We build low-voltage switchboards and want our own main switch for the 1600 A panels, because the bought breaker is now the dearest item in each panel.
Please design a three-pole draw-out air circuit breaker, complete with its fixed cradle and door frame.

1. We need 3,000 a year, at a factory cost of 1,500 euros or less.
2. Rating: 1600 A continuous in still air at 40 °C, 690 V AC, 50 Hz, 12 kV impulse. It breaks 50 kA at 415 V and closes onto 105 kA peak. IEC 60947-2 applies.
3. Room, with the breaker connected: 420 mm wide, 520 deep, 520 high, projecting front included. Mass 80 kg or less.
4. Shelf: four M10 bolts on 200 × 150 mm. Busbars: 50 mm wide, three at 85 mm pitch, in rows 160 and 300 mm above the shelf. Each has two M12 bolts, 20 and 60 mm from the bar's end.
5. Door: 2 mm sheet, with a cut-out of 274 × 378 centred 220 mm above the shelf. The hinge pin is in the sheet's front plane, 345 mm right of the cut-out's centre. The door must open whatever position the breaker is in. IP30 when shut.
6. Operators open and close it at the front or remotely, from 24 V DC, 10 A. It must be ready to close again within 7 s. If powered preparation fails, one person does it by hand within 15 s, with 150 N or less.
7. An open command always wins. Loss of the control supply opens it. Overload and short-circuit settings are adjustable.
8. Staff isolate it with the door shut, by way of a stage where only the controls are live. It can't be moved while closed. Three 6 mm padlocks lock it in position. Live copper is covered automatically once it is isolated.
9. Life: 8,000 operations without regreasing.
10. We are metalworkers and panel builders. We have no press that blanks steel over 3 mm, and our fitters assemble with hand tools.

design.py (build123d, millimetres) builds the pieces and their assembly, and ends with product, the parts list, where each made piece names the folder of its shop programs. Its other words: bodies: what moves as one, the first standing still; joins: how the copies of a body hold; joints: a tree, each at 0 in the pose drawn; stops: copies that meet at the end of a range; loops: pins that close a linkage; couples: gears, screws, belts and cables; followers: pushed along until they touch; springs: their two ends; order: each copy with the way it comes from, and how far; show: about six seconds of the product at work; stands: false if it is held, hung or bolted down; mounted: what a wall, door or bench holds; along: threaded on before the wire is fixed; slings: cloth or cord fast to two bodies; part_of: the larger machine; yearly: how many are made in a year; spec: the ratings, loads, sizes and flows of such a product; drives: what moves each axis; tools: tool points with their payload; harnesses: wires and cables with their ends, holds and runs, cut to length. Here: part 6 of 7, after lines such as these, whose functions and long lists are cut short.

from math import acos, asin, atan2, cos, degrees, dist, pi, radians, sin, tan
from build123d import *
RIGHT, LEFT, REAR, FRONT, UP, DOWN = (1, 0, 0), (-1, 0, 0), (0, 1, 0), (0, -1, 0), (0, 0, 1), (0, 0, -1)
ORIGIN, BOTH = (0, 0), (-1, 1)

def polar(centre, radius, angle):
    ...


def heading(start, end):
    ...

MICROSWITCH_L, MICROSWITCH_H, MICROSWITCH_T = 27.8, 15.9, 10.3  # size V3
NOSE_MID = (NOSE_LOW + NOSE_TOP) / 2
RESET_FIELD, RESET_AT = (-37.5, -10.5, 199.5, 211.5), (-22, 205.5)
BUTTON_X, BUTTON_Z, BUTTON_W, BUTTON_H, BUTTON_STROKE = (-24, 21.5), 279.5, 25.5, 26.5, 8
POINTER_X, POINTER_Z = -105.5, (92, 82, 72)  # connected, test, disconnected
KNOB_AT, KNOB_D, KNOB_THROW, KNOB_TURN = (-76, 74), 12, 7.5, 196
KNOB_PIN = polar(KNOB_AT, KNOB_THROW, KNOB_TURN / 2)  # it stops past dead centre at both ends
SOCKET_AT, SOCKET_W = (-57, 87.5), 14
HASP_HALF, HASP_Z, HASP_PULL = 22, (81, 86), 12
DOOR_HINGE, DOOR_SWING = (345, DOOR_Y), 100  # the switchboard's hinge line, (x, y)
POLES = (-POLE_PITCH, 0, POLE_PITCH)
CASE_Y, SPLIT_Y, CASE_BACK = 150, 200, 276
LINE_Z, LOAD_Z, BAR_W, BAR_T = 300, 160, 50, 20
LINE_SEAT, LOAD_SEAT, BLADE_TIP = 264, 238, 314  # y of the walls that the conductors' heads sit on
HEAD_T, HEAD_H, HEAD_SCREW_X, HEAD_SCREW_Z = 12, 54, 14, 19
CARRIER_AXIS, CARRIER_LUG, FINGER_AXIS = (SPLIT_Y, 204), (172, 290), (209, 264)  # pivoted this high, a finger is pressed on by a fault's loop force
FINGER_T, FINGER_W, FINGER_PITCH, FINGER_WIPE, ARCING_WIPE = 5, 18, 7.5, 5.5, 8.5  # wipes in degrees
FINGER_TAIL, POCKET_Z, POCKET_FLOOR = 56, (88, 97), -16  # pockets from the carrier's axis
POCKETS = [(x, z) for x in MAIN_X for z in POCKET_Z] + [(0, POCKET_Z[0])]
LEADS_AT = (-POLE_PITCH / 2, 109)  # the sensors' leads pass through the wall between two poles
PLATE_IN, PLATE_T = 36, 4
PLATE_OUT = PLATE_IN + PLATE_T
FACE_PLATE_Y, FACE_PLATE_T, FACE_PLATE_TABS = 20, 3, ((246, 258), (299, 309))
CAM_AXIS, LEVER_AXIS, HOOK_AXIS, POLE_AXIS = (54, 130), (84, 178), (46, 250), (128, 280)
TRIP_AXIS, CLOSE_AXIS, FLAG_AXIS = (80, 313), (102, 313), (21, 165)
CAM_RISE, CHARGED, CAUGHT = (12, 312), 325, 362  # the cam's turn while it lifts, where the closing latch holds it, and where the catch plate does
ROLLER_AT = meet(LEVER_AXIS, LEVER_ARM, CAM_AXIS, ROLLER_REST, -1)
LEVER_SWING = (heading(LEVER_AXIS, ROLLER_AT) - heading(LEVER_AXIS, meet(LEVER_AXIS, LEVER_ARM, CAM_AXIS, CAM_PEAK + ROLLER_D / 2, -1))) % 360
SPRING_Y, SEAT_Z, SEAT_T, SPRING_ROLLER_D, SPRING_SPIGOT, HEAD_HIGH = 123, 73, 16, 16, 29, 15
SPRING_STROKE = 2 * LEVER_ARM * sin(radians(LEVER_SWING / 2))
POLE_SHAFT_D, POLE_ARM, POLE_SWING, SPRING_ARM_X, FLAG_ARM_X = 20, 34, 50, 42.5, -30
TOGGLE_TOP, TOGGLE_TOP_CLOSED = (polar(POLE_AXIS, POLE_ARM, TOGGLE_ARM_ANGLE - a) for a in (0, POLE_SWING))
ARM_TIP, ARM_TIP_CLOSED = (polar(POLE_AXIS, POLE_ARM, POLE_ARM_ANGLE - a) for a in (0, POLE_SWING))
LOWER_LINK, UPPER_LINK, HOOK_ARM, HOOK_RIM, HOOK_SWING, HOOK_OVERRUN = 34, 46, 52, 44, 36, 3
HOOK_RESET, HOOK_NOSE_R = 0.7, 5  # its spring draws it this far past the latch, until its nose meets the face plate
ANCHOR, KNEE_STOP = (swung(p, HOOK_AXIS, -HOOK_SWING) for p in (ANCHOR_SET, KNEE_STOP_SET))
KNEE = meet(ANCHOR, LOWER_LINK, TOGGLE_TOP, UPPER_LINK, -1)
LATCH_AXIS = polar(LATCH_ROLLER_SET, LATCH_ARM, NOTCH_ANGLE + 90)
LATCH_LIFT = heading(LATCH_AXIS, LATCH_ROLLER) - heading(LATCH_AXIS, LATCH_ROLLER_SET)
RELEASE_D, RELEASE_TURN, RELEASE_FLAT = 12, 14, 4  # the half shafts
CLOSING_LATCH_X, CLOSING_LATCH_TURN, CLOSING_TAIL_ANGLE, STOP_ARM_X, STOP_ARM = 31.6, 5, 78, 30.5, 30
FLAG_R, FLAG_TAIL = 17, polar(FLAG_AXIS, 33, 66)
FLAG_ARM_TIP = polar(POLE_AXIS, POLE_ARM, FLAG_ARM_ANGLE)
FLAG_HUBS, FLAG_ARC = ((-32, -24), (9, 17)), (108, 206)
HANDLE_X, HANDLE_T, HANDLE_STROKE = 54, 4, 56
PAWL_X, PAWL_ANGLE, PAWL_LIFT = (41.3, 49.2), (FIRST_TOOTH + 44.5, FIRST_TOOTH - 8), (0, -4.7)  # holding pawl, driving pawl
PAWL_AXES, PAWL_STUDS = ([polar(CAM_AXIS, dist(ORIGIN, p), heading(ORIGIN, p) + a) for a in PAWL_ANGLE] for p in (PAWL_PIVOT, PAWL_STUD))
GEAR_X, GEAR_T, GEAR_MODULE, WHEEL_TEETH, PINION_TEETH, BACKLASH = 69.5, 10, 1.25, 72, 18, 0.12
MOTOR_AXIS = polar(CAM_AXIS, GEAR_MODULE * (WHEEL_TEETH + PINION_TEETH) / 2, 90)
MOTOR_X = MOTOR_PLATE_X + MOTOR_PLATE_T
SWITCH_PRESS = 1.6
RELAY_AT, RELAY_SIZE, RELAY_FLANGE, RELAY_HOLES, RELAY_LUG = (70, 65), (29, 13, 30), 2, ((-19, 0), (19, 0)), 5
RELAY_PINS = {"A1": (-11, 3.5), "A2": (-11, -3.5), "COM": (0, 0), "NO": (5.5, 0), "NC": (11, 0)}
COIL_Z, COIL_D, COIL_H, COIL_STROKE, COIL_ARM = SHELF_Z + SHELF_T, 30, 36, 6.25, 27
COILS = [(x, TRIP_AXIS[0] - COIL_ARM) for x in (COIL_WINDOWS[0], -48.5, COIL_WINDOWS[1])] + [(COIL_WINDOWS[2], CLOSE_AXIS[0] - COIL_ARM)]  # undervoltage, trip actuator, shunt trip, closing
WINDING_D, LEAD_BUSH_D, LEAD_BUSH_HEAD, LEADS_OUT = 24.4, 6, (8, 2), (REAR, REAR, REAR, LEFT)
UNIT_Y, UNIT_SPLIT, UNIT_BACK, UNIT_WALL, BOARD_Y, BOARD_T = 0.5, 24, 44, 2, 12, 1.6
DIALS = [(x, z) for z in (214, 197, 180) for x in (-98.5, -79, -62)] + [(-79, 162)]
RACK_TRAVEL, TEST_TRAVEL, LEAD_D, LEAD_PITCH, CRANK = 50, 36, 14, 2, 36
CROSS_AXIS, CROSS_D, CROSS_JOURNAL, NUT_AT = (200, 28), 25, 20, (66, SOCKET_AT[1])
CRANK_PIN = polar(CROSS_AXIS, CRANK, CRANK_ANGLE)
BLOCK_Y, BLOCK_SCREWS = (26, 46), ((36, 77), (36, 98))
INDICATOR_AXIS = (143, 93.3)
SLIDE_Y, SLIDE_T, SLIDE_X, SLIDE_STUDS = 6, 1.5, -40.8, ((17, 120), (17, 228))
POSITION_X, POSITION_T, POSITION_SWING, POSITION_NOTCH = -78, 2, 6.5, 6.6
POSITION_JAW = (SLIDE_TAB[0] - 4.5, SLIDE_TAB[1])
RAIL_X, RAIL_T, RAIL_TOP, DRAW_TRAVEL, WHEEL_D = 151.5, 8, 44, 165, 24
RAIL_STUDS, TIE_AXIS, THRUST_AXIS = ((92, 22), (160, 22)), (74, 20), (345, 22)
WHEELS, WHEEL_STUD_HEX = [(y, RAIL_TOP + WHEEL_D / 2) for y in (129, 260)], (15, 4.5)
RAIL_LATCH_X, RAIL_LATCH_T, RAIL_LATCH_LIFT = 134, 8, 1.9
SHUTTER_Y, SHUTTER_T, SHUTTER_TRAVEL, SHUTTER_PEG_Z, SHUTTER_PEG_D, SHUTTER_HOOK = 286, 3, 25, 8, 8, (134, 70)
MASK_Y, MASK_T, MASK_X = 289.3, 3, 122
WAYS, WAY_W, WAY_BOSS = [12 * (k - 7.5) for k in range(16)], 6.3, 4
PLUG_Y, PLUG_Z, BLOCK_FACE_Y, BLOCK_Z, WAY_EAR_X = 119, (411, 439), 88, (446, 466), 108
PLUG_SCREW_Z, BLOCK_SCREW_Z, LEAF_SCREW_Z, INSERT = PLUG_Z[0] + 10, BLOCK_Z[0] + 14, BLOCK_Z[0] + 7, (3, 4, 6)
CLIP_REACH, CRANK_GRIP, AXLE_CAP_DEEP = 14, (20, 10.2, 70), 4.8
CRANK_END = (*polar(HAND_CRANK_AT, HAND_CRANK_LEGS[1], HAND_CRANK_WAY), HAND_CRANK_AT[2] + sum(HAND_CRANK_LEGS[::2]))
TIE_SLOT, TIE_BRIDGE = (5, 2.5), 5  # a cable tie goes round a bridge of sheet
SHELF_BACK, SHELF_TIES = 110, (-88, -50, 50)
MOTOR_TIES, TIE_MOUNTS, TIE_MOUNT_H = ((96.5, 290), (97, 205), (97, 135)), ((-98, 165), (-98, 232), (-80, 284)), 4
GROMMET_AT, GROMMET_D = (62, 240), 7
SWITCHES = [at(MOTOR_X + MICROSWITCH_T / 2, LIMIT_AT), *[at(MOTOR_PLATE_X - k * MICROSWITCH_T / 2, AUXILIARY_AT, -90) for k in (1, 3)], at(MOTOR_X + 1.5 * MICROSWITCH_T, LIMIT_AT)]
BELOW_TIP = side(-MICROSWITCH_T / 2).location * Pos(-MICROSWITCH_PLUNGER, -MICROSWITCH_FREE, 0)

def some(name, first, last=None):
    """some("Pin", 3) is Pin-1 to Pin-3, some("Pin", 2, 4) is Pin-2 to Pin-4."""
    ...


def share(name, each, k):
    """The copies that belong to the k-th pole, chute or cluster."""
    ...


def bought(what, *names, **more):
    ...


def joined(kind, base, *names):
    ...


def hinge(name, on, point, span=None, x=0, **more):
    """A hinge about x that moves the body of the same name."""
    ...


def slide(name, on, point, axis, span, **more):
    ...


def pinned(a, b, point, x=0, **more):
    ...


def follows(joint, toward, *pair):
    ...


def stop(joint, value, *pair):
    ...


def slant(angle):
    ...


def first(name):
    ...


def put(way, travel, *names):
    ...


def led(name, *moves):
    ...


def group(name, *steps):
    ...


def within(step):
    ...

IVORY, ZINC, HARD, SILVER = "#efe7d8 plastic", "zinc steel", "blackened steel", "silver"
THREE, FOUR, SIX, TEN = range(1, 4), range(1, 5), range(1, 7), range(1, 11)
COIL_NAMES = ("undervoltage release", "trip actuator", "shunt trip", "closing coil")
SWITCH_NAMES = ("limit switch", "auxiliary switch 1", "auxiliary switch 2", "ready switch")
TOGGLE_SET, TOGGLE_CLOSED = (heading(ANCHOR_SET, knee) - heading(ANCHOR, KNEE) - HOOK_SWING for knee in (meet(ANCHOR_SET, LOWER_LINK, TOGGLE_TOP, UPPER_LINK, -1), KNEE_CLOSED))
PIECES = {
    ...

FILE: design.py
    **bought("TAPPING 3.5x9.5", "Liner screw", "Crank clip screw"),
    **bought("TAPPING 3.5x13", "Sensor cover screw"),
    **bought("TAPPING 4.2x13", "Plug screw", "Cage screw"),
    **bought("TAPPING 4.2x16", "Chute screw"),
    **bought("TAPPING 4.2x19", "Mask screw"),
    **bought("TAPPING 4.8x13", "Wall screw"),
    **bought("TAPPING 4.8x16", "Cover screw", "Cheek screw"),
    **bought("hexagon-head thread-forming screw ISO 1479 4.8 x 25", "Mechanism screw", material="steel", finish=ZINC, grams=3.9,
             threads=[{"male": True, "d": 4.8, "pitch": -1.6, "from": [0, 0, 0], "to": [0, 0, -25]}]),
    **bought("ISO4762 M3x25", "Limit switch screw", "Auxiliary switch screw"),
    **bought("ISO4762 M4x12", "Shelf screw"),
    **bought("ISO4762 M4x45", "Coil cap screw"),
    **bought("ISO4762 M6x140", "Case bolt"),
    **bought("ISO4762 M8x30", "Braid screw"),
    **bought("ISO7045 M3x6", "Strip screw", "Relay screw"),
    **bought("ISO7045 M3x8", "Terminal screw"),
    **bought("ISO7380 M4x8", "Terminal cover screw", "Paddle screw"),
    **bought("ISO7380 M4x10", "Motor screw"),
    **bought("ISO7380 M5x6", "Bracket screw", "Earth contact screw"),
    **bought("ISO7380 M5x8", "Hood screw", "Base screw"),
    **bought("ISO7380 M5x12", "Motor plate screw"),
    **bought("ISO7380 M6x10", "Keeper screw"),
    **bought("ISO7380 M6x16", "Rail screw"),
    **bought("ISO10642 M4x12", "Runner screw", "Bar screw"),
    **bought("ISO10642 M5x10", "Catch screw"),
    **bought("ISO10642 M5x12", "Block screw"),
    **bought("ISO10642 M5x16", "Post screw", "Seat screw"),
    **bought("ISO10642 M6x20", "Conductor screw"),
    **bought("ISO4017 M6x10", "Strap screw"),
    **bought("ISO4017 M8x30", "Earth bolt"),
    **bought("ISO4032 M6", "Case nut"),
    **bought("ISO4032 M8", "Wheel nut", "Earth nut"),
    **bought("ISO4035 M8x0.75", "Reset nut"),
    **bought("ISO7089 M3", "Terminal washer", "Limit washer"),
    **bought("ISO7089 M6", "Case washer"),
    **bought("ISO7089 M8", "Earth washer"),
}

FRAME = group(
    "mechanism",
    group("left plate", first("Left plate-1"), put(RIGHT, 20, "Cam bush-1"), put(RIGHT, 20, "Needle cup-1", "Needle cage-1"), put(LEFT, 20, "Indicator post-1", "Open stop-1")),
    first("@left plate"),
    put(RIGHT, 30, *some("Frame post", 3), "Top bar-1", "Flag link-1"), put(LEFT, 90, *some("Post screw", 3), *some("Bar screw", 2)),
    *[group(f"{name.lower()} key", first(f"{name} rod-1"), put(FRONT, 20, f"{name} button-1"), put(REAR, 100, f"Button spring-{k}")) for k, name in ((1, "Open"), (2, "Close"))],
    group("face plate", first("Face plate-1"), put(FRONT, 30, "Reset switch-1", "Reset button-1"), put(REAR, 20, "Reset nut-1"), put(FRONT, 20, "Reset bezel-1"), put(FRONT, 110, "@open key"), put(UP, 50, "Rod clip-1")),
    put(RIGHT, 90, "@face plate"), put(RIGHT, 150, "Trip spring-1"),
    put(LEFT, 130, "Screw block-1"), put(RIGHT, 100, *some("Block screw", 2)),
    group("driving lever", first("Lever plate-1"), put(RIGHT, 30, "Roller pin-1", "Kicker pin-1", "Head pin-1"), put(RIGHT, 60, "Kicker roller-1", "Spring roller-1"),
          put(RIGHT, 30, "Lever plate-2"), put(LEFT, 20, "Cam roller-1"), put(RIGHT, 20, "Cam roller-2"), put(FRONT, 30, *some("Roller clip", 2)),
          put(RIGHT, 100, "Lever shaft-1"), put(LEFT, 50, "Lever spacer-1"), put(RIGHT, 50, "Lever spacer-2"), put(LEFT, 40, "Catch plate-1")),
    group("toggle", first("Hook plate-1"), put(RIGHT, 20, "Knee stop-1"), put(LEFT, 20, "Link pin-1"), put(RIGHT, 50, "Lower link-1"), put(RIGHT, 50, "Hook plate-2"), put(FRONT, 40, "Link clip-1"),
          put(LEFT, 20, "Upper link-1"), put(LEFT, 30, "Link pin-2"), put(RIGHT, 40, "Upper link-2"), put(UP, 90, "Link clip-2"), put(RIGHT, 90, "Hook axle-1"),
          put(LEFT, 40, "Hook spacer-1"), put(RIGHT, 40, "Hook spacer-2")),
    group("trip latch", first("Trip latch-1"), put(LEFT, 20, "Latch roller-1"), put(LEFT, 30, "Latch pin-1"), put(RIGHT, 20, "Latch roller-2"), put(FRONT, 50, "Latch pin clip-1"),
          put(RIGHT, 60, "Latch axle-1"), put(LEFT, 40, "Latch spacer-1"), put(RIGHT, 40, "Latch spacer-2")),
    group("cams", first("Cam shaft-1"), put(LEFT, 60, "Closing buffer core-1", "Closing buffer sleeve-1"), put(LEFT, 30, "Cam-1"), put(LEFT, 30, "Cam spacer-1"), put(LEFT, 30, "Stop arm-2"),
          put(RIGHT, 100, "Cam-2"), put(RIGHT, 100, "Cam spacer-2"), put(RIGHT, 100, "Stop arm-1")),
    group("linkage", first("@driving lever"), put(DOWN, 60, "@cams"), put(slant(135), 100, "@toggle"), put(UP, 40, "@trip latch"), put(FRONT, 60, "Trip latch spring-1"),
          put(REAR, 60, "Trip shaft-1"), put(UP, 30, *some("Release clip", 2))),
    put(RIGHT, 200, "@linkage"),
    group("closing spring", first("Spring seat-1"), put(UP, 30, "Spring guide-1"), put(UP, 70, "Closing spring-1"), put(UP, 80, "Spring head-1")),
    put(DOWN, 140, "@closing spring"), put(LEFT, 90, *some("Seat screw", 2)),
    group("racking nut", first("Travelling nut-1"), put(RIGHT, 20, "Racking link-2")), put(LEFT, 130, "@racking nut"),
    put(LEFT, 130, "Screw collar-1"), put(FRONT, 130, "Lead screw-1"), put(LEFT, 80, "Collar pin-1"),
    put(RIGHT, 200, "Close shaft-1"), put(UP, 60, "Release clip-4"),
    put(RIGHT, 150, "Close spring-1"), put(FRONT, 110, "@close key"), put(RIGHT, 90, "Rod clip-2"), put(RIGHT, 100, "Closing latch-1"), put(RIGHT, 100, "Hook spring-1", "Latch spring-1"),
    group("right plate", first("Right plate-1"), put(LEFT, 20, "Needle cup-2", "Needle cage-2"), put(LEFT, 20, "Cam bush-2", *some("Spring stud", 2), "Latch stop-1"),
          put(RIGHT, 40, "Handle stop-1", "Open stop-2", "Spring stud-3", *some("Motor post", 3)),
          group("holding pawl", first("Pawl pivot-1"), put(LEFT, 20, "Pawl-1")), put(RIGHT, 60, "@holding pawl"), put(RIGHT, 60, "Pawl spring-1")),
    put(RIGHT, 80, "@right plate"), put(RIGHT, 80, *some("Post screw", 4, 6), *some("Bar screw", 3, 4), *some("Seat screw", 3, 4)),
    led("Contact flag-1", [4, 0, 0], [0, -3, -3], [0, -50, 0]), put(slant(heading(ROLLER_AT, FLAG_AXIS)), 60, "Spring flag-1"), put(LEFT, 160, "Flag rod-1"), put(DOWN, 130, *some("Flag clip", 6)),
    put(RIGHT, 70, "Ratchet-1"),
    group("handle", first("Handle plate-1"), put(LEFT, 20, "Spring stud-4"), put(RIGHT, 20, "Spring stud-5"), group("driving pawl", first("Pawl pivot-2"), put(RIGHT, 20, "Pawl-2")),
          put(LEFT, 20, "@driving pawl"), put(LEFT, 20, "Pawl spring-2"), put(LEFT, 30, "Grip-1"), put(RIGHT, 30, *some("Grip screw", 2))),
    put(RIGHT, 70, "@handle"), put(RIGHT, 60, "Handle spacer-1", "Handle spring-1"),
    group("gear wheel", first("Gear wheel-1"), put(LEFT, 20, "Freewheel-1"), put(LEFT, 20, "Wheel key-1")),
    led("Shaft key-1", [0, 0, 4], [50, 0, 0]), put(RIGHT, 50, "@gear wheel"),
    group("motor unit", {"put": ["Motor-1", "Motor shaft-1"]}, put(LEFT, 30, "Motor plate-1"), put(LEFT, 30, *some("Motor screw", 4), "Pinion-1"),
          put(RIGHT, 40, "Microswitch-1", "Switch plunger-1"), put(RIGHT, 40, "Microswitch-4", "Switch plunger-4"), put(RIGHT, 40, *some("Limit washer", 2)), put(RIGHT, 40, *some("Limit switch screw", 2)),
          put(LEFT, 30, "Microswitch-2", "Switch plunger-2"), put(LEFT, 30, "Microswitch-3", "Switch plunger-3"), put(LEFT, 40, *some("Auxiliary switch screw", 2))),
    put(RIGHT, 60, "@motor unit"), put(RIGHT, 60, *some("Motor plate screw", 3), "Limit cam-1"), put(RIGHT, 60, "Limit cam-2"), put(FRONT, 70, "Limit cam clip-1"),
    put(RIGHT, 90, "Anti-pump relay-1"), put(RIGHT, 90, *some("Relay screw", 2)),
    group("pole shaft", first("Pole shaft-1"), put(LEFT, 110, "Centre arm-1"), put(LEFT, 80, "Spring arm-3"), put(LEFT, 70, "Spring arm-1"), put(RIGHT, 70, "Spring arm-2"),
          put(LEFT, 30, "Pole arm-1"), put(RIGHT, 30, "Pole arm-2"), put(LEFT, 70, "Spring arm pin-1"), put(RIGHT, 70, "Spring arm pin-2")),
    put(REAR, 80, "@pole shaft"),
    *[{"put": [f"Opening buffer core-{k}", f"Opening buffer sleeve-{k}"], "path": [[s * 11.8, 0, 0], [0, 60, 0]]} for k, s in zip((1, 2), BOTH)], put(REAR, 60, *some("Buffer clip", 2)),
    led("Flag arm pin-1", [10, 0, 0], [0, 30, 0]), led("Link pin-3", [-18.5, 0, 0], [0, 0, -6], [0, 70, 0]), put(REAR, 70, "Link clip-3"),
    put(UP, 60, "Release clip-3"),
    led("Trip paddle-1", [0, 0, 20], [0, -15, 60]), put(slant(90 + RELEASE_TURN), 50, *some("Paddle screw", 2)), put(UP, 80, "Close paddle-1"), put(UP, 50, *some("Paddle screw", 3, 4)),
    group("socket shutter", first("Interlock slide-1"), put(FRONT, 40, "Socket shutter-1")), put(FRONT, 40, "@socket shutter"), put(LEFT, 90, *some("Slide stud", 2)),
)

BREAKER = group(
    "breaker",
    first("Rear case-1"),

    *[step for k in THREE for step in (
        group(f"runner {k}", first(f"Arc runner-{k}"), put(FRONT, 10, f"Arcing plate-{k}")),
        group(f"line side {k}", first(f"Line conductor-{k}"), put(FRONT, 10, f"Fixed contact-{k}"), put(FRONT, 20, f"@runner {k}"), put(FRONT, 20, *share("Runner screw", 2, k))),
        put(FRONT, 130, f"@line side {k}"),
        group(f"pole {k}",
              group(f"fingers {k}", first(f"Braid-{k}"), put(UP, 20, *share("Contact finger", 6, k)), put(REAR, 20, *share("Contact tip", 6, k))),
              group(f"arcing finger {k}", first(f"Arcing finger-{k}"), put(REAR, 20, f"Arcing tip-{k}")),
              first(f"Carrier-{k}"), put(REAR, 40, *share("Contact spring", len(POCKETS), k)), put(REAR, 40, f"@arcing finger {k}"), put(REAR, 40, f"@fingers {k}"), put(RIGHT, 80, f"Finger pin-{k}"),
              put(REAR, 20, f"Load conductor-{k}"), put(FRONT, 60, *share("Braid washer", 2, k)), put(FRONT, 80, *share("Braid screw", 2, k)),
              put(LEFT, 50, f"Pole link-{2 * k - 1}"), put(LEFT, 60, f"Link pin-{k + 3}"), put(RIGHT, 50, f"Pole link-{2 * k}"), put(FRONT, 60, f"Link clip-{k + 3}")),
        put(FRONT, 130, f"@pole {k}"))],
    put(REAR, 100, *some("Conductor screw", 12)), put(REAR, 80, *some("Current sensor", 3)), put(REAR, 50, "Sensor cover-1"), put(REAR, 60, *some("Sensor cover screw", 4)),
    put(FRONT, 90, "Front case-1"), put(REAR, 50, *some("Case washer", 6)), put(REAR, 190, *some("Case bolt", 6)), put(FRONT, 40, *some("Case washer", 7, 12)), put(FRONT, 40, *some("Case nut", 6)),
    FRAME, put(FRONT, 60, "@mechanism"), put(FRONT, 190, *some("Mechanism screw", 3), "Mechanism screw-6"),
    *[led(screw, [0, -25.3, 0], [15, 0, 0], [0, 4, 0], [90, 0, 0]) for screw in some("Mechanism screw", 4, 5)],
    put(LEFT, 80, "Opening spring-1"), put(RIGHT, 80, "Opening spring-2"),
    *[led(pin, [-19, 0, 0], [0, -21, 0], [0, 0, 130]) for pin in some("Link pin", 7, 9)], put(UP, 130, *some("Link clip", 7, 9)),
    group("cross shaft", first("Cross shaft-1"), put(LEFT, 110, "Racking lever-1"), put(LEFT, 120, "Racking pin-1")),
    put(LEFT, 10, "@cross shaft"), put(LEFT, 100, "Racking link-1"), put(DOWN, 100, *some("Racking clip", 3)),
    led("Position lever-1", [-33.5, 0, 0], [0, 0, -100]), put(DOWN, 100, "Position clip-1"), led("Indicator lever-1", [-6, 0, 0], [0, 0, -100]), put(DOWN, 100, "Indicator clip-1"),
    put(REAR, 150, "Earth strap-1"), put(RIGHT, 30, "Strap screw-1"), put(REAR, 130, "Base plate-1"),
    *[step for k, way in ((1, LEFT), (2, RIGHT)) for step in (
        group(f"cheek {k}", first(f"Cheek-{k}"), put(way, 20, *share("Wheel stud", 2, k)), put([-way[0], 0, 0], 20, *share("Wheel nut", 2, k)),
              put(way, 20, *share("Wheel", 2, k)), put(DOWN, 60, *share("Wheel clip", 2, k))),
        put(way, 30, f"@cheek {k}"), put(way, 40, *share("Cheek screw", 6, k), *share("Base screw", 2, k)),
        group(f"crank {k}", first(f"Racking crank-{k}"), put(way, 30, f"Crank pin-{k}")), put(way, 30, f"@crank {k}"))],
    *[step for k in THREE for step in (
        group(f"arc chute {k}", first(f"Chute wall-{2 * k - 1}"), put(RIGHT, 20, *share("Splitter", 12, k), f"Chute filter-{k}"), put(RIGHT, 20, f"Chute wall-{2 * k}")),
        put(UP, 110, f"@arc chute {k}"))],
    put(UP, 20, *some("Chute cover", 3)), put(UP, 30, *some("Chute screw", 6)),
    put(UP, 120, "Coil shelf-1"), put(UP, 130, *some("Shelf screw", 2)),
    *[step for k, spring, way in zip(FOUR, ["Undervoltage spring-1", *some("Coil spring", 3)], (UP, DOWN, DOWN, DOWN)) for step in (
        group(f"coil {k}", group(f"winding {k}", first(f"Bobbin-{k}"), {"put": [f"Winding-{k}"], "in_place": "wound"}),
              group(f"plunger {k}", first(f"Plunger-{k}"), put(way, 70, f"Plunger pin-{k}")),
              first(f"Plunger stop-{k}"), put(way, 20, f"Coil can-{k}"), put(way, 50, f"@winding {k}"), put(LEADS_OUT[k - 1], 10, f"Lead bush-{k}"),
              put(way, 70, f"@plunger {k}"), put(way, 40, spring), put(way, 40, f"Coil pole-{k}")),
        put(UP, 140, f"@coil {k}"))],
    group("trip unit",
          group("board", first("Trip board-1"), put(FRONT, 20, "Display-1", "Test socket-1", *some("Lamp", 5)), *[put(FRONT, 20, f"Dial switch-{k}", f"Dial-{k}") for k in TEN]),
          first("Unit case-1"), put(FRONT, 10, *some("Seal tab", 2)), put(REAR, 60, "Keypad-1"), put(REAR, 60, "@board"), put(REAR, 60, *some("Board screw", 4)),
          put(REAR, 20, "Unit lid-1"), put(REAR, 20, "Unit bracket-1"), put(REAR, 50, *some("Unit screw", 4)), put(REAR, 20, *some("Tie mount", 3))),
    put(LEFT, 30, "Strap screw-2"), put(LEFT, 30, "Grommet-1"), put(LEFT, 130, "@trip unit"), put(LEFT, 140, *some("Bracket screw", 2)),
    group("control plug", first("Control plug-1"), put(FRONT, 20, *some("Plug insert", 16)), put(FRONT, 60, *some("Plug strip", 16)), put(FRONT, 20, *some("Strip screw", 16))),
    put(FRONT, 180, "@control plug"), put(FRONT, 180, *some("Plug screw", 2)), put(UP, 120, "Coil cap-1"), put(UP, 130, "Coil cap screw-1"),
    put(FRONT, 30, "Shutter knob-1"), put(FRONT, 30, "Knob ring-1"),
    group("cover", first("Front cover-1"), put(FRONT, 20, "Lock blank-1", "Round blank-1", "Counter blank-1", "Rating plate-1"), put(REAR, 180, "Padlock hasp-1")),
    put(FRONT, 180, "@cover"), put(FRONT, 190, *some("Cover screw", 4)), put(FRONT, 20, "Pointer-1"),
)

ORDER = [
    first("Cradle floor-1"), put(UP, 50, *some("Cradle side", 2)), put(LEFT, 20, *some("Floor rivet", 3)), put(RIGHT, 20, *some("Floor rivet", 4, 6)),
    group("rails", first("Thrust bar-1"), put(LEFT, 40, "Rail latch-1"), put(RIGHT, 40, "Rail latch-2"), put(UP, 40, *some("Thrust clip", 2)),
          put(LEFT, 20, "Rail-1"), put(RIGHT, 330, "Tie bar-1"), put(RIGHT, 20, "Rail-2"), put(FRONT, 30, *some("Tie clip", 4))),
    *[group(f"rail roller {k}", first(f"Rail roller-{k}"), put(way, 20, f"Rail bush-{k}"), put(way, 20, f"Rail stud-{k}")) for k, way in zip(FOUR, (RIGHT, RIGHT, LEFT, LEFT))],
    put(UP, 420, *some("Wheel keeper", 4)), put(LEFT, 30, *some("Keeper screw", 4)), put(RIGHT, 30, *some("Keeper screw", 5, 8)),
    put(RIGHT, 40, "Earth bolt-1"), *[put(LEFT, 40, name) for name in ("Earth washer-1", *some("Earth nut", 2))],
    *[step for k, way in ((1, RIGHT), (2, LEFT)) for step in (put(way, 30, f"Earth contact-{k}"), put(way, 30, *share("Earth contact screw", 3, k)))],
    group("rear wall", first("Rear wall-1"),
          *[step for k in SIX for step in (
              group(f"cluster {k}", first(f"Terminal-{k}"), put(RIGHT, 40, f"Cluster cage-{2 * k - 1}"), put(LEFT, 40, f"Cluster cage-{2 * k}"), put(RIGHT, 70, f"Terminal rivet-{k}", *share("Cluster rivet", 2, k)),
                    *[put(way, 50, finger) for way, row in ((UP, 2 * k - 1), (DOWN, 2 * k)) for finger in share("Cluster finger", 8, row)],
                    put(UP, 40, f"Cluster spring-{2 * k - 1}"), put(DOWN, 40, f"Cluster spring-{2 * k}")),
              put(FRONT, 160, f"@cluster {k}"))],
          put(FRONT, 70, *some("Cage screw", 24)), put(FRONT, 20, "Shutter mask-1"), put(FRONT, 20, *some("Shutter", 2)), put(FRONT, 20, *some("Shutter bush", 8)),
          put(FRONT, 40, *some("Mask screw", 8)), put(FRONT, 20, *some("Shutter spring", 2)), put(REAR, 100, *some("Phase barrier", 2))),
    put(REAR, 100, "@rear wall"), put(LEFT, 30, *some("Wall screw", 4)), put(RIGHT, 30, *some("Wall screw", 5, 8)),
    group("hood", first("Terminal block-1"), put(FRONT, 20, *some("Block insert", 16)), put(FRONT, 60, *some("Sliding contact", 16)),
          put(FRONT, 20, *some("Leaf screw", 16), *some("Terminal washer", 16)), put(FRONT, 20, *some("Terminal screw", 16)), put(REAR, 40, "Hood-1"), put(FRONT, 50, *some("Standoff", 2)),
          put(FRONT, 20, "Terminal cover-1"), put(FRONT, 20, *some("Terminal cover screw", 2)),
          put(DOWN, 40, "Hood liner-1"), put(UP, 20, *some("Liner screw", 4))),
    put(UP, 70, "Gas baffle-1"), put(UP, 40, "@hood"), put(LEFT, 30, *some("Hood screw", 3)), put(RIGHT, 30, *some("Hood screw", 4, 6)),
    BREAKER, group("drawer", first("@rails"), *[led(f"@rail roller {k}", [s * 9.5, 0, 0], [0, 0, 70]) for k, s in zip(FOUR, (1, 1, -1, -1))], put(UP, 80, "@breaker")),
    put(FRONT, 300, "@drawer"), put(LEFT, 30, *some("Rail screw", 2)), put(RIGHT, 30, *some("Rail screw", 3, 4)),
    put(FRONT, 130, *some("Rail catch", 2)), put(DOWN, 20, *some("Catch screw", 4)),
    group("door frame", first("Door frame-1"), put(REAR, 20, "Door gasket-1"), put(REAR, 20, *some("Frame washer", 8)), put(REAR, 20, *some("Frame screw", 8)),
          put(FRONT, 20, *some("Crank clip", 2)), put(FRONT, 30, *some("Crank clip screw", 2)),
          group("hand crank", first("Hand crank-1"), put(UP, 90, "Crank grip-1"), put(UP, 20, "Axle cap washer-1", "Axle cap-1")), put(UP, 200, "@hand crank")),
    put(FRONT, 100, "@door frame"),
]

MOVING = {
    "door": ["Door frame-1", "Door gasket-1", *some("Frame washer", 8), *some("Frame screw", 8),
             *some("Crank clip", 2), *some("Crank clip screw", 2), "Hand crank-1", "Axle cap washer-1", "Axle cap-1"],
    "crank grip": ["Crank grip-1"],
    "rails": ["Tie bar-1", "Thrust bar-1", *some("Rail", 2), *some("Tie clip", 4), *some("Thrust clip", 2)],
    **{f"rail roller {k}": [f"Rail roller-{k}", f"Rail bush-{k}"] for k in FOUR},
    "left rail latch": ["Rail latch-1"],
    "right rail latch": ["Rail latch-2"],
    "upper shutter": ["Shutter-1"],
    "lower shutter": ["Shutter-2"],
    "racking screw": ["Lead screw-1", "Screw collar-1", "Collar pin-1"],
    "racking nut": ["Travelling nut-1", "Racking clip-1"],
    "racking links": some("Racking link", 2),
    "cross shaft": ["Cross shaft-1", "Racking lever-1", "Racking pin-1", *some("Racking clip", 2, 3), *some("Racking crank", 2), *some("Crank pin", 2)],
    "indicator": ["Indicator lever-1", "Pointer-1"],
    "position lever": ["Position lever-1"],
    "knob": ["Shutter knob-1", "Knob ring-1"],
    "socket shutter": ["Socket shutter-1", "Interlock slide-1"],
    "hasp": ["Padlock hasp-1"],
    "cam shaft": ["Cam shaft-1", *some("Cam", 2), *some("Cam spacer", 2), *some("Stop arm", 2), "Ratchet-1", "Handle spacer-1", "Freewheel-1", "Shaft key-1", "Wheel key-1",
                  "Gear wheel-1", *some("Limit cam", 2), "Limit cam clip-1", "Closing buffer core-1", "Closing buffer sleeve-1"],
    "motor": ["Motor shaft-1", "Pinion-1"],
    "handle": ["Handle plate-1", "Grip-1", *some("Grip screw", 2), "Pawl pivot-2", *some("Spring stud", 4, 5)],
    "holding pawl": ["Pawl-1"],
    "driving pawl": ["Pawl-2"],
    "driving lever": [*some("Lever plate", 2), "Roller pin-1", *some("Cam roller", 2), *some("Roller clip", 2), "Kicker pin-1", "Kicker roller-1", "Head pin-1", "Spring roller-1", "Catch plate-1"],
    "spring head": ["Spring head-1"],
    "closing latch": ["Closing latch-1"],
    "close shaft": ["Close shaft-1", "Close paddle-1", *some("Paddle screw", 3, 4), *some("Release clip", 3, 4)],
    "trip latch": ["Trip latch-1", *some("Latch roller", 2), "Latch pin-1", "Latch pin clip-1"],
    "trip shaft": ["Trip shaft-1", "Trip paddle-1", *some("Paddle screw", 2), *some("Release clip", 2)],
    "hook": [*some("Hook plate", 2), "Knee stop-1", "Link pin-1", "Link clip-1"],
    "toggle": ["Lower link-1"],
    "upper links": [*some("Upper link", 2), *some("Link pin", 2, 3), *some("Link clip", 2, 3)],
    "pole shaft": ["Pole shaft-1", "Centre arm-1", *some("Pole arm", 2), *some("Spring arm", 3), *some("Spring arm pin", 2), "Flag arm pin-1"],
    **{f"pole links {k}": [*share("Pole link", 2, k), *[f"Link {part}-{k + n}" for part in ("pin", "clip") for n in (3, 6)]] for k in THREE},
    **{f"carrier {k}": [f"Carrier-{k}", f"Finger pin-{k}"] for k in THREE},
    **{f"fingers {k}": [*share("Contact finger", 6, k), *share("Contact tip", 6, k)] for k in THREE},
    **{f"arcing finger {k}": [f"Arcing finger-{k}", f"Arcing tip-{k}"] for k in THREE},
    "contact flag": ["Contact flag-1"],
    "flag link": ["Flag link-1"],
    "spring flag": ["Spring flag-1"],
    "open button": ["Open button-1", "Open rod-1", "Rod clip-1"],
    "close button": ["Close button-1", "Close rod-1", "Rod clip-2"],
    "reset button": ["Reset button-1"],
    **{name: [f"Plunger-{k}", f"Plunger pin-{k}"] for k, name in zip(FOUR, COIL_NAMES)},
    **{name: [f"Switch plunger-{k}"] for k, name in zip(FOUR, SWITCH_NAMES)},
    **{f"dial {k}": [f"Dial-{k}"] for k in TEN},
}

JOINS = [
    *joined("glue", "Door frame-1", "Door gasket-1"),
    *joined("glue", "Front cover-1", "Rating plate-1"),
    *joined("glue", "Unit bracket-1", *some("Tie mount", 3)),
    *joined("press", "Front cover-1", "Lock blank-1", "Round blank-1", "Counter blank-1"),
    *joined("press", "Open rod-1", "Open button-1"),
    *joined("press", "Close rod-1", "Close button-1"),
    *joined("press", "Reset switch-1", "Reset bezel-1"),
    *joined("press", "Indicator lever-1", "Pointer-1"),
    *joined("press", "Unit case-1", *some("Seal tab", 2)),
    *joined("solder", "Trip board-1", "Display-1", "Test socket-1", *some("Dial switch", 10), *some("Lamp", 5)),
    *[[f"Fixed contact-{k}", f"Line conductor-{k}", "solder"] for k in THREE],  # silver brazed
    *[[tip, finger, "solder"] for tip, finger in zip(some("Contact tip", 18) + some("Arcing tip", 3), some("Contact finger", 18) + some("Arcing finger", 3))],  # resistance brazed
    *[[f"Arcing plate-{k}", f"Arc runner-{k}", "solder"] for k in THREE],  # resistance brazed
    *[join for k in THREE for join in joined("weld", f"Braid-{k}", *share("Contact finger", 6, k))],  # resistance welded
    *[[f"Finger pin-{k}", f"Carrier-{k}", "press"] for k in THREE],
    *[join for k in THREE for wall in share("Chute wall", 2, k) for join in joined("press", wall, *share("Splitter", 12, k))],
    *joined("press", "Left plate-1", "Cam bush-1", "Needle cup-1"),
    *joined("glue", "Left plate-1", *some("Slide stud", 2)),  # retaining compound
    *joined("stake", "Left plate-1", "Indicator post-1", "Open stop-1"),
    *joined("press", "Right plate-1", "Cam bush-2", "Needle cup-2"),
    *joined("press", "Cam shaft-1", "Closing buffer core-1"),
    *joined("stake", "Right plate-1", "Handle stop-1", "Open stop-2", "Pawl pivot-1", "Latch stop-1", *some("Spring stud", 3), *some("Motor post", 3)),
    *[join for plate in some("Lever plate", 2) for join in joined("press", plate, "Roller pin-1", "Kicker pin-1", "Head pin-1")],
    *joined("press", "Head pin-1", "Catch plate-1"),
    *joined("press", "Spring seat-1", "Spring guide-1"),
    *joined("press", "Knee stop-1", *some("Hook plate", 2)),
    *joined("weld", "Pole shaft-1", "Centre arm-1", *some("Pole arm", 2), *some("Spring arm", 3)),  # MIG, in a jig
    *[[pin, arm, "stake"] for pin, arm in zip(some("Spring arm pin", 2), some("Spring arm", 2))],
    *joined("weld", "Interlock slide-1", "Socket shutter-1"),  # spot welded
    *joined("glue", "Spring arm-3", "Flag arm pin-1"),  # retaining compound
    *joined("stake", "Handle plate-1", "Pawl pivot-2", *some("Spring stud", 4, 5)),
    *joined("press", "Gear wheel-1", "Freewheel-1"),
    *joined("glue", "Freewheel-1", "Cam shaft-1", "Wheel key-1"),  # retaining compound
    *joined("press", "Motor shaft-1", "Pinion-1"),
    *[join for k in FOUR for join in joined("press", f"Coil can-{k}", f"Coil pole-{k}", f"Plunger stop-{k}", f"Lead bush-{k}")],
    *[[f"Plunger pin-{k}", f"Plunger-{k}", "press"] for k in FOUR],
    *joined("press", "Lead screw-1", "Collar pin-1"),
    *joined("weld", "Cross shaft-1", "Racking lever-1"),  # MIG
    *joined("press", "Racking lever-1", "Racking pin-1"),
    *joined("glue", "Cross shaft-1", *some("Racking crank", 2)),  # retaining compound; the flats carry the torque
    *[[pin, crank, "stake"] for pin, crank in zip(some("Crank pin", 2), some("Racking crank", 2))],
    *[join for k in (1, 2) for sheet in ("Cradle floor-1", f"Cradle side-{k}") for join in joined("stake", sheet, *share("Floor rivet", 3, k))],
    *joined("press", "Control plug-1", *some("Plug insert", 16)),  # heat-set
    *joined("press", "Terminal block-1", *some("Block insert", 16)),  # heat-set
    *joined("press", "Rear wall-1", *some("Phase barrier", 2)),
    *[join for bar in ("Tie bar-1", "Thrust bar-1") for join in joined("press", bar, *some("Rail", 2))],
    *[[f"Rail bush-{k}", f"Rail roller-{k}", "press"] for k in FOUR],
    *joined("press", "Hand crank-1", "Axle cap washer-1"),
    *joined("crimp", "Axle cap washer-1", "Axle cap-1"),
    *joined("clamp", "Hand crank-1", *some("Crank clip", 2)),
]

READY = {"cam shaft": CHARGED, "hook": HOOK_SWING}
RACKED_OUT = {"knob": KNOB_TURN, "racking nut": RACK_TRAVEL}
UNLATCHED = {"door": DOOR_SWING, "left rail latch": -RAIL_LATCH_LIFT, "right rail latch": -RAIL_LATCH_LIFT}
JOINTS = [
    {"name": "door", "type": "hinge", "on": "cradle", "moves": "door", "at": [*DOOR_HINGE, NOSE_MID], "axis": UP, "range": [0, DOOR_SWING], "hosted": True, "holds_by": "hand"},
    {"name": "crank grip", "type": "hinge", "on": "door", "moves": "crank grip", "at": [*CRANK_END[:2], CRANK_END[2] - CRANK_GRIP[2] / 2], "axis": UP},
    slide("rails", "cradle", [RAIL_X, *RAIL_STUDS[0]], FRONT, [0, DRAW_TRAVEL], after={**RACKED_OUT, **UNLATCHED}),
    *[hinge(f"{hand} rail latch", "rails", THRUST_AXIS, [-RAIL_LATCH_LIFT, 0], s * RAIL_LATCH_X, holds_by="hand", after=RACKED_OUT) for hand, s in zip(("left", "right"), BOTH)],
    *[hinge(f"rail roller {k}", "cradle", RAIL_STUDS[(k - 1) % 2], x=s * (RAIL_X + RAIL_T / 2)) for k, s in zip(FOUR, (-1, -1, 1, 1))],
    slide("breaker", "rails", [RAIL_X, *WHEELS[0]], FRONT, [0, RACK_TRAVEL], lifts_off=True),
    slide("upper shutter", "cradle", [MASK_X, SHUTTER_Y, LINE_Z], DOWN, [0, SHUTTER_TRAVEL]),
    slide("lower shutter", "cradle", [MASK_X, SHUTTER_Y, LOAD_Z], UP, [0, SHUTTER_TRAVEL]),
    {"name": "racking screw", "type": "hinge", "on": "breaker", "moves": "racking screw", "at": [SOCKET_AT[0], BLOCK_Y[0], SOCKET_AT[1]], "axis": FRONT},
    slide("racking nut", "breaker", [SOCKET_AT[0], *NUT_AT], REAR, [0, RACK_TRAVEL], after={"knob": KNOB_TURN}),
    hinge("racking links", "racking nut", NUT_AT, x=SOCKET_AT[0]),
    hinge("cross shaft", "breaker", CROSS_AXIS),
    hinge("indicator", "breaker", INDICATOR_AXIS, x=POINTER_X),
    hinge("position lever", "breaker", INDICATOR_AXIS, x=POSITION_X),
    {"name": "knob", "type": "hinge", "on": "breaker", "moves": "knob", "at": [KNOB_AT[0], -4, KNOB_AT[1]], "axis": REAR, "range": [0, KNOB_TURN], "holds_by": ["Knob ring-1", "Front cover-1"]},
    slide("socket shutter", "breaker", [SLIDE_X, *SLIDE_STUDS[0]], DOWN, [0, 2 * KNOB_THROW]),
    slide("hasp", "breaker", [0, 0, sum(HASP_Z) / 2], FRONT, [0, HASP_PULL]),
    hinge("cam shaft", "breaker", CAM_AXIS, after={"close button": BUTTON_STROKE}),
    hinge("motor", "breaker", MOTOR_AXIS, x=MOTOR_X),
    hinge("handle", "breaker", CAM_AXIS, [0, HANDLE_STROKE], HANDLE_X),
    hinge("holding pawl", "breaker", PAWL_AXES[0], [-9, 0.2], PAWL_X[0]),
    hinge("driving pawl", "handle", PAWL_AXES[1], [-4.5, 4.9], PAWL_X[1]),
    hinge("driving lever", "breaker", LEVER_AXIS, [-LEVER_SWING, 0]),
    slide("spring head", "breaker", [0, SPRING_Y, SEAT_Z + 40], DOWN, [0, SPRING_STROKE]),
    hinge("closing latch", "breaker", LEVER_AXIS, [0, CLOSING_LATCH_TURN], CLOSING_LATCH_X),
    hinge("close shaft", "breaker", CLOSE_AXIS, [0, RELEASE_TURN + 1]),
    hinge("trip latch", "breaker", LATCH_AXIS, [-LATCH_LIFT, 0]),
    hinge("trip shaft", "breaker", TRIP_AXIS, [-RELEASE_TURN, 0]),
    hinge("hook", "breaker", HOOK_AXIS, [-HOOK_OVERRUN, HOOK_SWING + HOOK_RESET], after={"cam shaft": CHARGED, "pole shaft": 0}),
    hinge("pole shaft", "breaker", POLE_AXIS, [-POLE_SWING, 0], after=READY),
    hinge("toggle", "hook", ANCHOR, [TOGGLE_SET, TOGGLE_CLOSED], after=READY),
    hinge("upper links", "toggle", KNEE),
    *[hinge(f"pole links {k}", "pole shaft", ARM_TIP, x=x) for k, x in zip(THREE, POLES)],
    *[hinge(f"carrier {k}", "breaker", CARRIER_AXIS, x=x) for k, x in zip(THREE, POLES)],
    *[hinge(f"{name} {k}", f"carrier {k}", FINGER_AXIS, [0, wipe + 0.2], x) for name, wipe in (("fingers", FINGER_WIPE), ("arcing finger", ARCING_WIPE)) for k, x in zip(THREE, POLES)],
    hinge("contact flag", "breaker", FLAG_AXIS, x=FLAG_HUBS[0][0]),
    hinge("flag link", "pole shaft", FLAG_ARM_TIP, x=-34),
    hinge("spring flag", "breaker", FLAG_AXIS, [0, 48], FLAG_HUBS[1][0]),
    *[slide(name, "breaker", [x, FACE_PLATE_Y, BUTTON_Z], REAR, [0, BUTTON_STROKE]) for name, x in zip(("open button", "close button"), BUTTON_X)],
    slide("reset button", "breaker", [RESET_AT[0], 4, RESET_AT[1]], REAR, [0, 2]),
    slide(COIL_NAMES[0], "breaker", [*COILS[0], COIL_Z], UP, [0, COIL_STROKE], after={**READY, "pole shaft": 0}),
    *[slide(name, "breaker", [*place, COIL_Z], DOWN, [0, COIL_STROKE]) for name, place in zip(COIL_NAMES[1:], COILS[1:])],
    *[slide(name, "breaker", place.position, DOWN, [-SWITCH_PRESS, 0]) for name, place in zip(SWITCH_NAMES[::3], SWITCHES[::3])],
    *[slide(name, "breaker", place.position, FRONT, [0, SWITCH_PRESS]) for name, place in zip(SWITCH_NAMES[1:3], SWITCHES[1:3])],
    *[{"name": f"dial {k}", "type": "hinge", "on": "breaker", "moves": f"dial {k}", "at": [x, BOARD_Y - 4, z], "axis": REAR, "holds_by": [f"Dial switch-{k}", f"Dial-{k}"]} for k, (x, z) in zip(TEN, DIALS)],
]


# ---- Wiring
def way_end(k):
    return {"on": f"Strip screw-{k}", "by": "ring M3", "at": [WAYS[k - 1], PLUG_Y - 0.8, PLUG_SCREW_Z], "out": DOWN, "row": FRONT}


def leads(on, point, out, row, pitch=1.8):
    return {"on": on, "by": "lead", "at": point, "out": out, "row": row, "pitch": pitch}


def coil_leads(k):
    """Two wires pass the can's bush, and are soldered to the winding's ends."""
    out = LEADS_OUT[k - 1]
    return leads(f"Winding-{k}", [*[c + WINDING_D / 2 * v for c, v in zip(COILS[k - 1], out)], COIL_Z + COIL_H / 2], out, UP) | {"by": "solder"}


def switch_ends(name, k, *throws):
    """Receptacles on a microswitch's common tab, and on those of its throws."""
    def point(u, v):
        return list((SWITCHES[k - 1] * BELOW_TIP * Pos(u, v, MICROSWITCH_T / 2)).position)

    def end(u, v, way):
        return {"on": f"Microswitch-{k}", "by": "spade 4.8", "at": point(u, v), "out": [round(a - b) for a, b in zip(point(*way), point(0, 0))]}

    tabs, root = {throw: {"NC": 4.5, "NO": -1.5}[throw] for throw in throws}, MICROSWITCH_L / 2 + 2
    return {f"{name} common": end(-9, -MICROSWITCH_H / 2 - 2, (0, -1)),
            name: {**end(root, sum(tabs.values()) / len(tabs), (1, 0)), "pins": {throw: point(root, v) for throw, v in tabs.items()}}}


def relay_lug(pin):
    return [PLATE_OUT + RELAY_SIZE[2] + RELAY_LUG, RELAY_AT[0] + pin[0], RELAY_AT[1] + pin[1]]


def tie(on, point, along):
    return {"tie": on, "at": point, "along": along}


def shelf_tie(k, bundle):
    return tie("Coil shelf-1", [SHELF_TIES[k], SHELF_BACK - TIE_BRIDGE / 2, COIL_Z + bundle / 2], RIGHT)


def motor_tie(k, bundle):
    return tie("Motor plate-1", [MOTOR_X + bundle / 2, *MOTOR_TIES[k]], UP)


def mount_tie(k, bundle, along):
    x, z = TIE_MOUNTS[k - 1]
    return tie(f"Tie mount-{k}", [x, UNIT_BACK + UNIT_WALL + 2 + TIE_MOUNT_H + bundle / 2, z], along)


LEADS_X, LEADS_Z = LEADS_AT
UNIT_FITTED = {"after": "Bracket screw-2"}
HARNESSES = [
    # Each sensor's supply coil and measuring coil.
    {"name": "Sensors", "after": "Current sensor-3",
     "ends": {"board": {"board": "Trip board-1", "ref": "J3", "fitted_in_place": True, **UNIT_FITTED},
              **{f"L{k}": leads(f"Current sensor-{k}", [x, 268, LOAD_Z - 33], DOWN, RIGHT, 1.2) for k, x in zip(THREE, POLES)}},
     "holds": {"groove": {"at": [-18, 268, LEADS_Z], "along": RIGHT}, "wall": {"at": [LEADS_X, 255, LEADS_Z], "along": REAR},
               "mouth": {"by": "Front case-1", "at": [LEADS_X, CASE_Y + 5, LEADS_Z], "along": REAR} | UNIT_FITTED,
               "post": tie("Indicator post-1", [-64, INDICATOR_AXIS[0], INDICATOR_AXIS[1] + 7.6], RIGHT) | UNIT_FITTED,
               "low": mount_tie(1, 4.2, UP) | UNIT_FITTED, "high": mount_tie(2, 4.2, UP) | UNIT_FITTED},
     "runs": [["L3", 120, [70, 268, LEADS_Z], "groove", 33, "wall"], ["L2", 28, "groove"], ["L1", 60, [-65, 268, LEADS_Z], "wall"],
              ["wall", 101, "mouth", 34, [-47, 143, 107], "post"],
              {"via": ["post", 140, [-78, 141, 108], [-94, 122, 116], [-98, 62, 140], "low", 68, "high", 92, [-98, 58, 255], [-84, 60, 268], [-78, 46, 266], "board"], "cover": "sleeve"}],
     "wires": [[net.format(f"L{k}"), f"L{k}.{n}", f"board.{4 * k - 4 + n}", f"AWG26 {colour} PTFE 600 V", amps] for k in THREE
               for n, (net, colour, amps) in enumerate((("{}_A", "red", 0.2), ("{}_B", "black", 0.2), ("{}_DI", "white", 0.001), ("MID", "blue", 0.001)), 1)]},
    # Ways 1, 2: the trip unit's supply; 3, 4: the undervoltage release's; 5 to 7 are spare.
    {"name": "Trip unit", "after": "Plug screw-2",
     "ends": {"board": {"board": "Trip board-1", "ref": "J4", "fitted_in_place": True}, **{f"way {k}": way_end(k) for k in FOUR},
              "undervoltage": coil_leads(1), "actuator": coil_leads(2), "reset": leads("Reset switch-1", [RESET_AT[0], 30, RESET_AT[1]], REAR, UP, 3) | {"by": "solder"}},
     "holds": {"bracket": mount_tie(3, 5.4, LEFT), "left": shelf_tie(0, 5.6), "middle": shelf_tie(1, 4.2), "fan": {"at": [-34, 124, 398], "along": RIGHT},
               "grommet": {"by": "Grommet-1", "at": [-PLATE_IN - PLATE_T / 2, *GROMMET_AT], "along": RIGHT}},
     "runs": [["board", 96, [-78, 46, 254], [-68, 64, 260], [-62, 57, 278], "bracket"],
              {"via": ["bracket", 110, [-104, 66, 288], [-107, 105, 315], "left", 39, "middle", 110, [-16, 116, 350], [-16, 124, 385], "fan"], "cover": "sleeve"},
              *[["fan", length, f"way {k}"] for k, length in zip(FOUR, (70, 55, 40, 28))], ["undervoltage", 63, [-72, 94, 343], "left"], ["actuator", 78, [-52, 96, 342], "left"],
              ["reset", 70, [-25, 52, 207], [-26, 62, 228], "grommet", 75, [-62, 62, 246], [-74, 46, 253], "board"]],
     "wires": [["+24V", "way 1.1", "board.1", "AWG24 red", 0.1], ["GND", "way 2.1", "board.2", "AWG24 black", 0.1],
               ["UV", "way 3.1", "board.3", "AWG24 orange", 0.3], ["GND", "way 4.1", "board.4", "AWG24 black", 0.3],
               ["UV", "board.5", "undervoltage.1", "AWG24 orange", 0.3], ["UV_COIL", "board.6", "undervoltage.2", "AWG24 grey", 0.3],
               ["STORE", "board.7", "actuator.1", "AWG24 red", 0.1], ["TRIP_COIL", "board.8", "actuator.2", "AWG24 blue", 0.1],
               ["RESET", "board.9", "reset.1", "AWG26 white", 0.001], ["GND", "board.10", "reset.2", "AWG26 black", 0.001]]},
    # Ways 9: shunt trip; 10: closing coil; 11: their return, through the first auxiliary switch, which cuts each off when it has done its work.
    # A close command that finds the spring not charged, as after each shot, pulls the anti-pump relay in through the ready switch: it drops the coil and holds itself until the command ends.
    # Ways 12 to 14: the second auxiliary switch; 15, 16: the motor, through the limit switch; 8: spring charged, from its other contact.
    {"name": "Control", "after": "Plug screw-2",
     "ends": {**{f"way {k}": way_end(k) for k in range(8, 17)}, "shunt trip": coil_leads(3), "closing coil": coil_leads(4),
              "motor": leads("Motor-1", [MOTOR_X + 17, MOTOR_AXIS[0] - 1, MOTOR_AXIS[1] + 104], UP, RIGHT, 2.5),
              **switch_ends("limit", 1, "NC", "NO"), **switch_ends("cut-off", 2, "NC", "NO"), **switch_ends("signal", 3, "NC", "NO"), **switch_ends("ready", 4, "NO"),
              "relay": {"on": "Anti-pump relay-1", "by": "solder", "at": relay_lug(ORIGIN), "out": RIGHT, "pins": {name: relay_lug(pin) for name, pin in RELAY_PINS.items()}}},
     "holds": {"fan": {"at": [14, 128, 384], "along": UP}, "shelf": shelf_tie(2, 7.8), "top": motor_tie(0, 5.8), "middle": motor_tie(1, 5.8), "low": motor_tie(2, 5.8),
               "fork": {"at": [72, 96, 312], "along": UP}, "foot": {"at": [98, 97, 92], "along": UP}},
     "runs": [*[["fan", length, *[[32, 127, 398]] * (k > 11), f"way {k}"] for k, length in enumerate((39, 32, 31, 36, 45, 57, 70, 80, 95), 8)], ["fan", 80, "shelf", 43, "fork"],
              ["shunt trip", 113, [-12, 98, 342], "shelf"], ["closing coil", 93, [12, 84, 345], [14, 100, 340], "shelf"],
              ["fork", 40, [76, 76, 302], "cut-off common"], ["fork", 40, [66, 76, 302], "signal common"],
              ["fork", 105, [71, 96, 285], [75, 98, 240], "cut-off"], ["fork", 105, [71, 96, 285], [66, 98, 240], "signal"],
              ["shelf", 80, [84, 100, 325], "top", 90, "middle", 75, "low", 42, "limit"], ["low", 55, "ready"], ["top", 80, [95, 78, 315], "motor"],
              ["low", 47, "foot", 60, [98, 80, 66], "relay"], ["foot", 100, [105, 80, 68], [98, 50, 60], "limit common"], ["foot", 100, [109, 80, 68], [106, 50, 60], "ready common"]],
     "wires": [["OPEN", "way 9.1", "shunt trip.1", "0.5 mm2 red", 0.1], ["CLOSE", "way 10.1", "relay.COM", "0.5 mm2 orange", 0.1], ["RETURN", "way 11.1", "cut-off common.1", "0.5 mm2 black", 0.1],
               ["CLOSE", "relay.COM", "ready common.1", "0.5 mm2 orange", 0.03], *[["BLOCK", "ready.NO", f"relay.{pin}", "0.5 mm2 yellow", 0.03] for pin in ("A1", "NO")],
               ["RETURN", "way 11.1", "relay.A2", "0.5 mm2 black", 0.03], ["CLOSE_ONCE", "relay.NC", "closing coil.1", "0.5 mm2 orange", 0.1],
               ["OPEN_OFF", "shunt trip.2", "cut-off.NO", "0.5 mm2 blue", 0.1], ["CLOSE_OFF", "closing coil.2", "cut-off.NC", "0.5 mm2 grey", 0.1],
               ["SIGNAL", "way 12.1", "signal common.1", "0.5 mm2 white", 2], ["IS_OPEN", "way 13.1", "signal.NC", "0.5 mm2 brown", 2], ["IS_CLOSED", "way 14.1", "signal.NO", "0.5 mm2 violet", 2],
               ["MOTOR+", "way 15.1", "limit common.1", "0.75 mm2 red", 2.5], ["CHARGING", "limit.NO", "motor.1", "0.75 mm2 brown", 2.5], ["MOTOR-", "way 16.1", "motor.2", "0.75 mm2 black", 2.5],
               ["CHARGED", "limit.NC", "way 8.1", "0.5 mm2 pink", 0.5]]},
    # An arcing finger's pigtail carries current only from the parting of the main tips until the arc is out.
    *[{"name": f"Pigtail {k}", "after": f"Braid screw-{2 * k}",
       "ends": {"finger": {"on": f"Arcing finger-{k}", "by": "weld", "at": [x, FINGER_AXIS[0] - 4, FINGER_AXIS[1] - FINGER_TAIL], "out": DOWN},
                "conductor": {"on": f"Load conductor-{k}", "by": "weld", "at": [x, LOAD_SEAT - HEAD_T, LOAD_Z - 21], "out": FRONT}},
       "runs": [["finger", 90, [x, 198, 165], [x, 205, 144], "conductor"]],
       "wires": [[f"L{k}", "finger.1", "conductor.1", "25 mm2 white PTFE flex 1000 V"]]} for k, x in zip(THREE, POLES)],
]

product = {
    "name": "Draw-out air circuit breaker",
    "yearly": 3000,
    "part_of": "low-voltage switchboard",
    "stands": False,
    "mounted": ["Cradle floor-1", "Door frame-1"],
    "pieces": PIECES,
    "bodies": {"cradle": ["Cradle floor-1"], "breaker": [name for name in within(BREAKER) if not any(name in body for body in MOVING.values())], **MOVING},
    "joins": JOINS,
    "joints": JOINTS,
    "loops": [
        pinned("racking links", "cross shaft", CRANK_PIN, SOCKET_AT[0]),
        pinned("rails", "cross shaft", CRANK_PIN, RAIL_X + 4, type="slot", along=UP),
        pinned("indicator", "racking nut", NUT_AT, POINTER_X, type="slot", along=[0, *polar(ORIGIN, 1, heading(INDICATOR_AXIS, NUT_AT))]),
        {"between": ["socket shutter", "knob"], "type": "slot", "at": [KNOB_PIN[0], SLIDE_Y + SLIDE_T / 2, KNOB_PIN[1]], "axis": REAR, "along": RIGHT},
        pinned("socket shutter", "position lever", POSITION_JAW, POSITION_X, type="slot", along=REAR),
        pinned("upper links", "pole shaft", TOGGLE_TOP),
        *[pinned(f"pole links {k}", f"carrier {k}", CARRIER_LUG, x) for k, x in zip(THREE, POLES)],
        pinned("flag link", "contact flag", FLAG_TAIL, -34),
    ],
    "couples": [
        {"follows": "racking screw", "drive": "racking nut", "ratio": 360 / LEAD_PITCH, "between": ["Lead screw-1", "Travelling nut-1"]},  # 25 turns of the crank
        {"follows": "motor", "drive": "cam shaft", "ratio": -WHEEL_TEETH / PINION_TEETH, "between": ["Pinion-1", "Gear wheel-1"]},
    ],
    "followers": [
        follows("driving lever", 1, "Cam roller-2", "Cam-2"),
        follows("spring head", -1, "Spring head-1", "Spring roller-1"),
        follows("spring flag", 1, "Spring flag-1", "Roller pin-1"),
        follows("closing latch", -1, "Closing latch-1", "Stop arm-1"),
        follows("close shaft", -1, "Close paddle-1", "Close rod-1", "Plunger pin-4"),
        follows("trip latch", -1, "Latch roller-2", "Hook plate-2"),
        follows("trip shaft", -1, "Trip paddle-1", *some("Plunger pin", 3), "Open rod-1", "Interlock slide-1"),
        follows("holding pawl", 1, "Pawl-1", "Ratchet-1"),
        follows("driving pawl", 1, "Pawl-2", "Ratchet-1"),
        *[follows(f"fingers {k}", -1, f"Contact tip-{6 * k - 3}", f"Fixed contact-{k}") for k in THREE],
        *[follows(f"arcing finger {k}", -1, f"Arcing tip-{k}", f"Arcing plate-{k}") for k in THREE],
        follows("upper shutter", 1, "Shutter-1", "Cheek-2"),
        follows("lower shutter", 1, "Shutter-2", "Cheek-2"),
        *[follows(name, -1, f"Switch plunger-{k}", cam) for k, name, cam in zip(FOUR, SWITCH_NAMES, ("Limit cam-1", "Pole shaft-1", "Pole shaft-1", "Limit cam-2"))],
    ],
    "stops": [
        stop("rails", 0, "Rail-2", "Rail roller-3"),
        stop("rails", DRAW_TRAVEL, "Rail-2", "Rail roller-4"),
        *[stop("handle", angle, "Handle plate-1", "Handle stop-1") for angle in (0, HANDLE_STROKE)],
        stop("hook", -HOOK_OVERRUN, "Hook plate-1", "Frame post-2"),
        stop("hook", HOOK_SWING + HOOK_RESET, "Hook plate-1", "Face plate-1"),
        stop("driving lever", 0, "Roller pin-1", "Closing buffer sleeve-1"),
        stop("pole shaft", 0, "Spring arm-2", "Opening buffer sleeve-2"),
        stop("toggle", TOGGLE_CLOSED, "Lower link-1", "Knee stop-1"),
        *[stop(f"{hand} rail latch", angle, f"Rail latch-{k}", other) for k, hand in ((1, "left"), (2, "right")) for angle, other in ((0, "Cradle floor-1"), (-RAIL_LATCH_LIFT, "Cross shaft-1"))],
        *[stop("knob", angle, "Shutter knob-1", "Socket shutter-1") for angle in (0, KNOB_TURN)],
        stop("hasp", 0, "Padlock hasp-1", "Frame post-1"),
        stop("hasp", HASP_PULL, "Padlock hasp-1", "Front cover-1"),
        *[stop(f"{name.lower()} button", value, copy, "Face plate-1") for k, name in ((1, "Open"), (2, "Close")) for value, copy in ((0, f"Rod clip-{k}"), (BUTTON_STROKE, f"{name} button-1"))],
        *[stop(name, value, f"Plunger-{k}", f"{end}-{k}") for k, name in zip(FOUR, COIL_NAMES) for value, end in ((0, "Plunger stop"), (COIL_STROKE, "Coil pole"))],
    ],
    "slings": [[f"Braid-{k}", "breaker", f"fingers {k}"] for k in THREE],
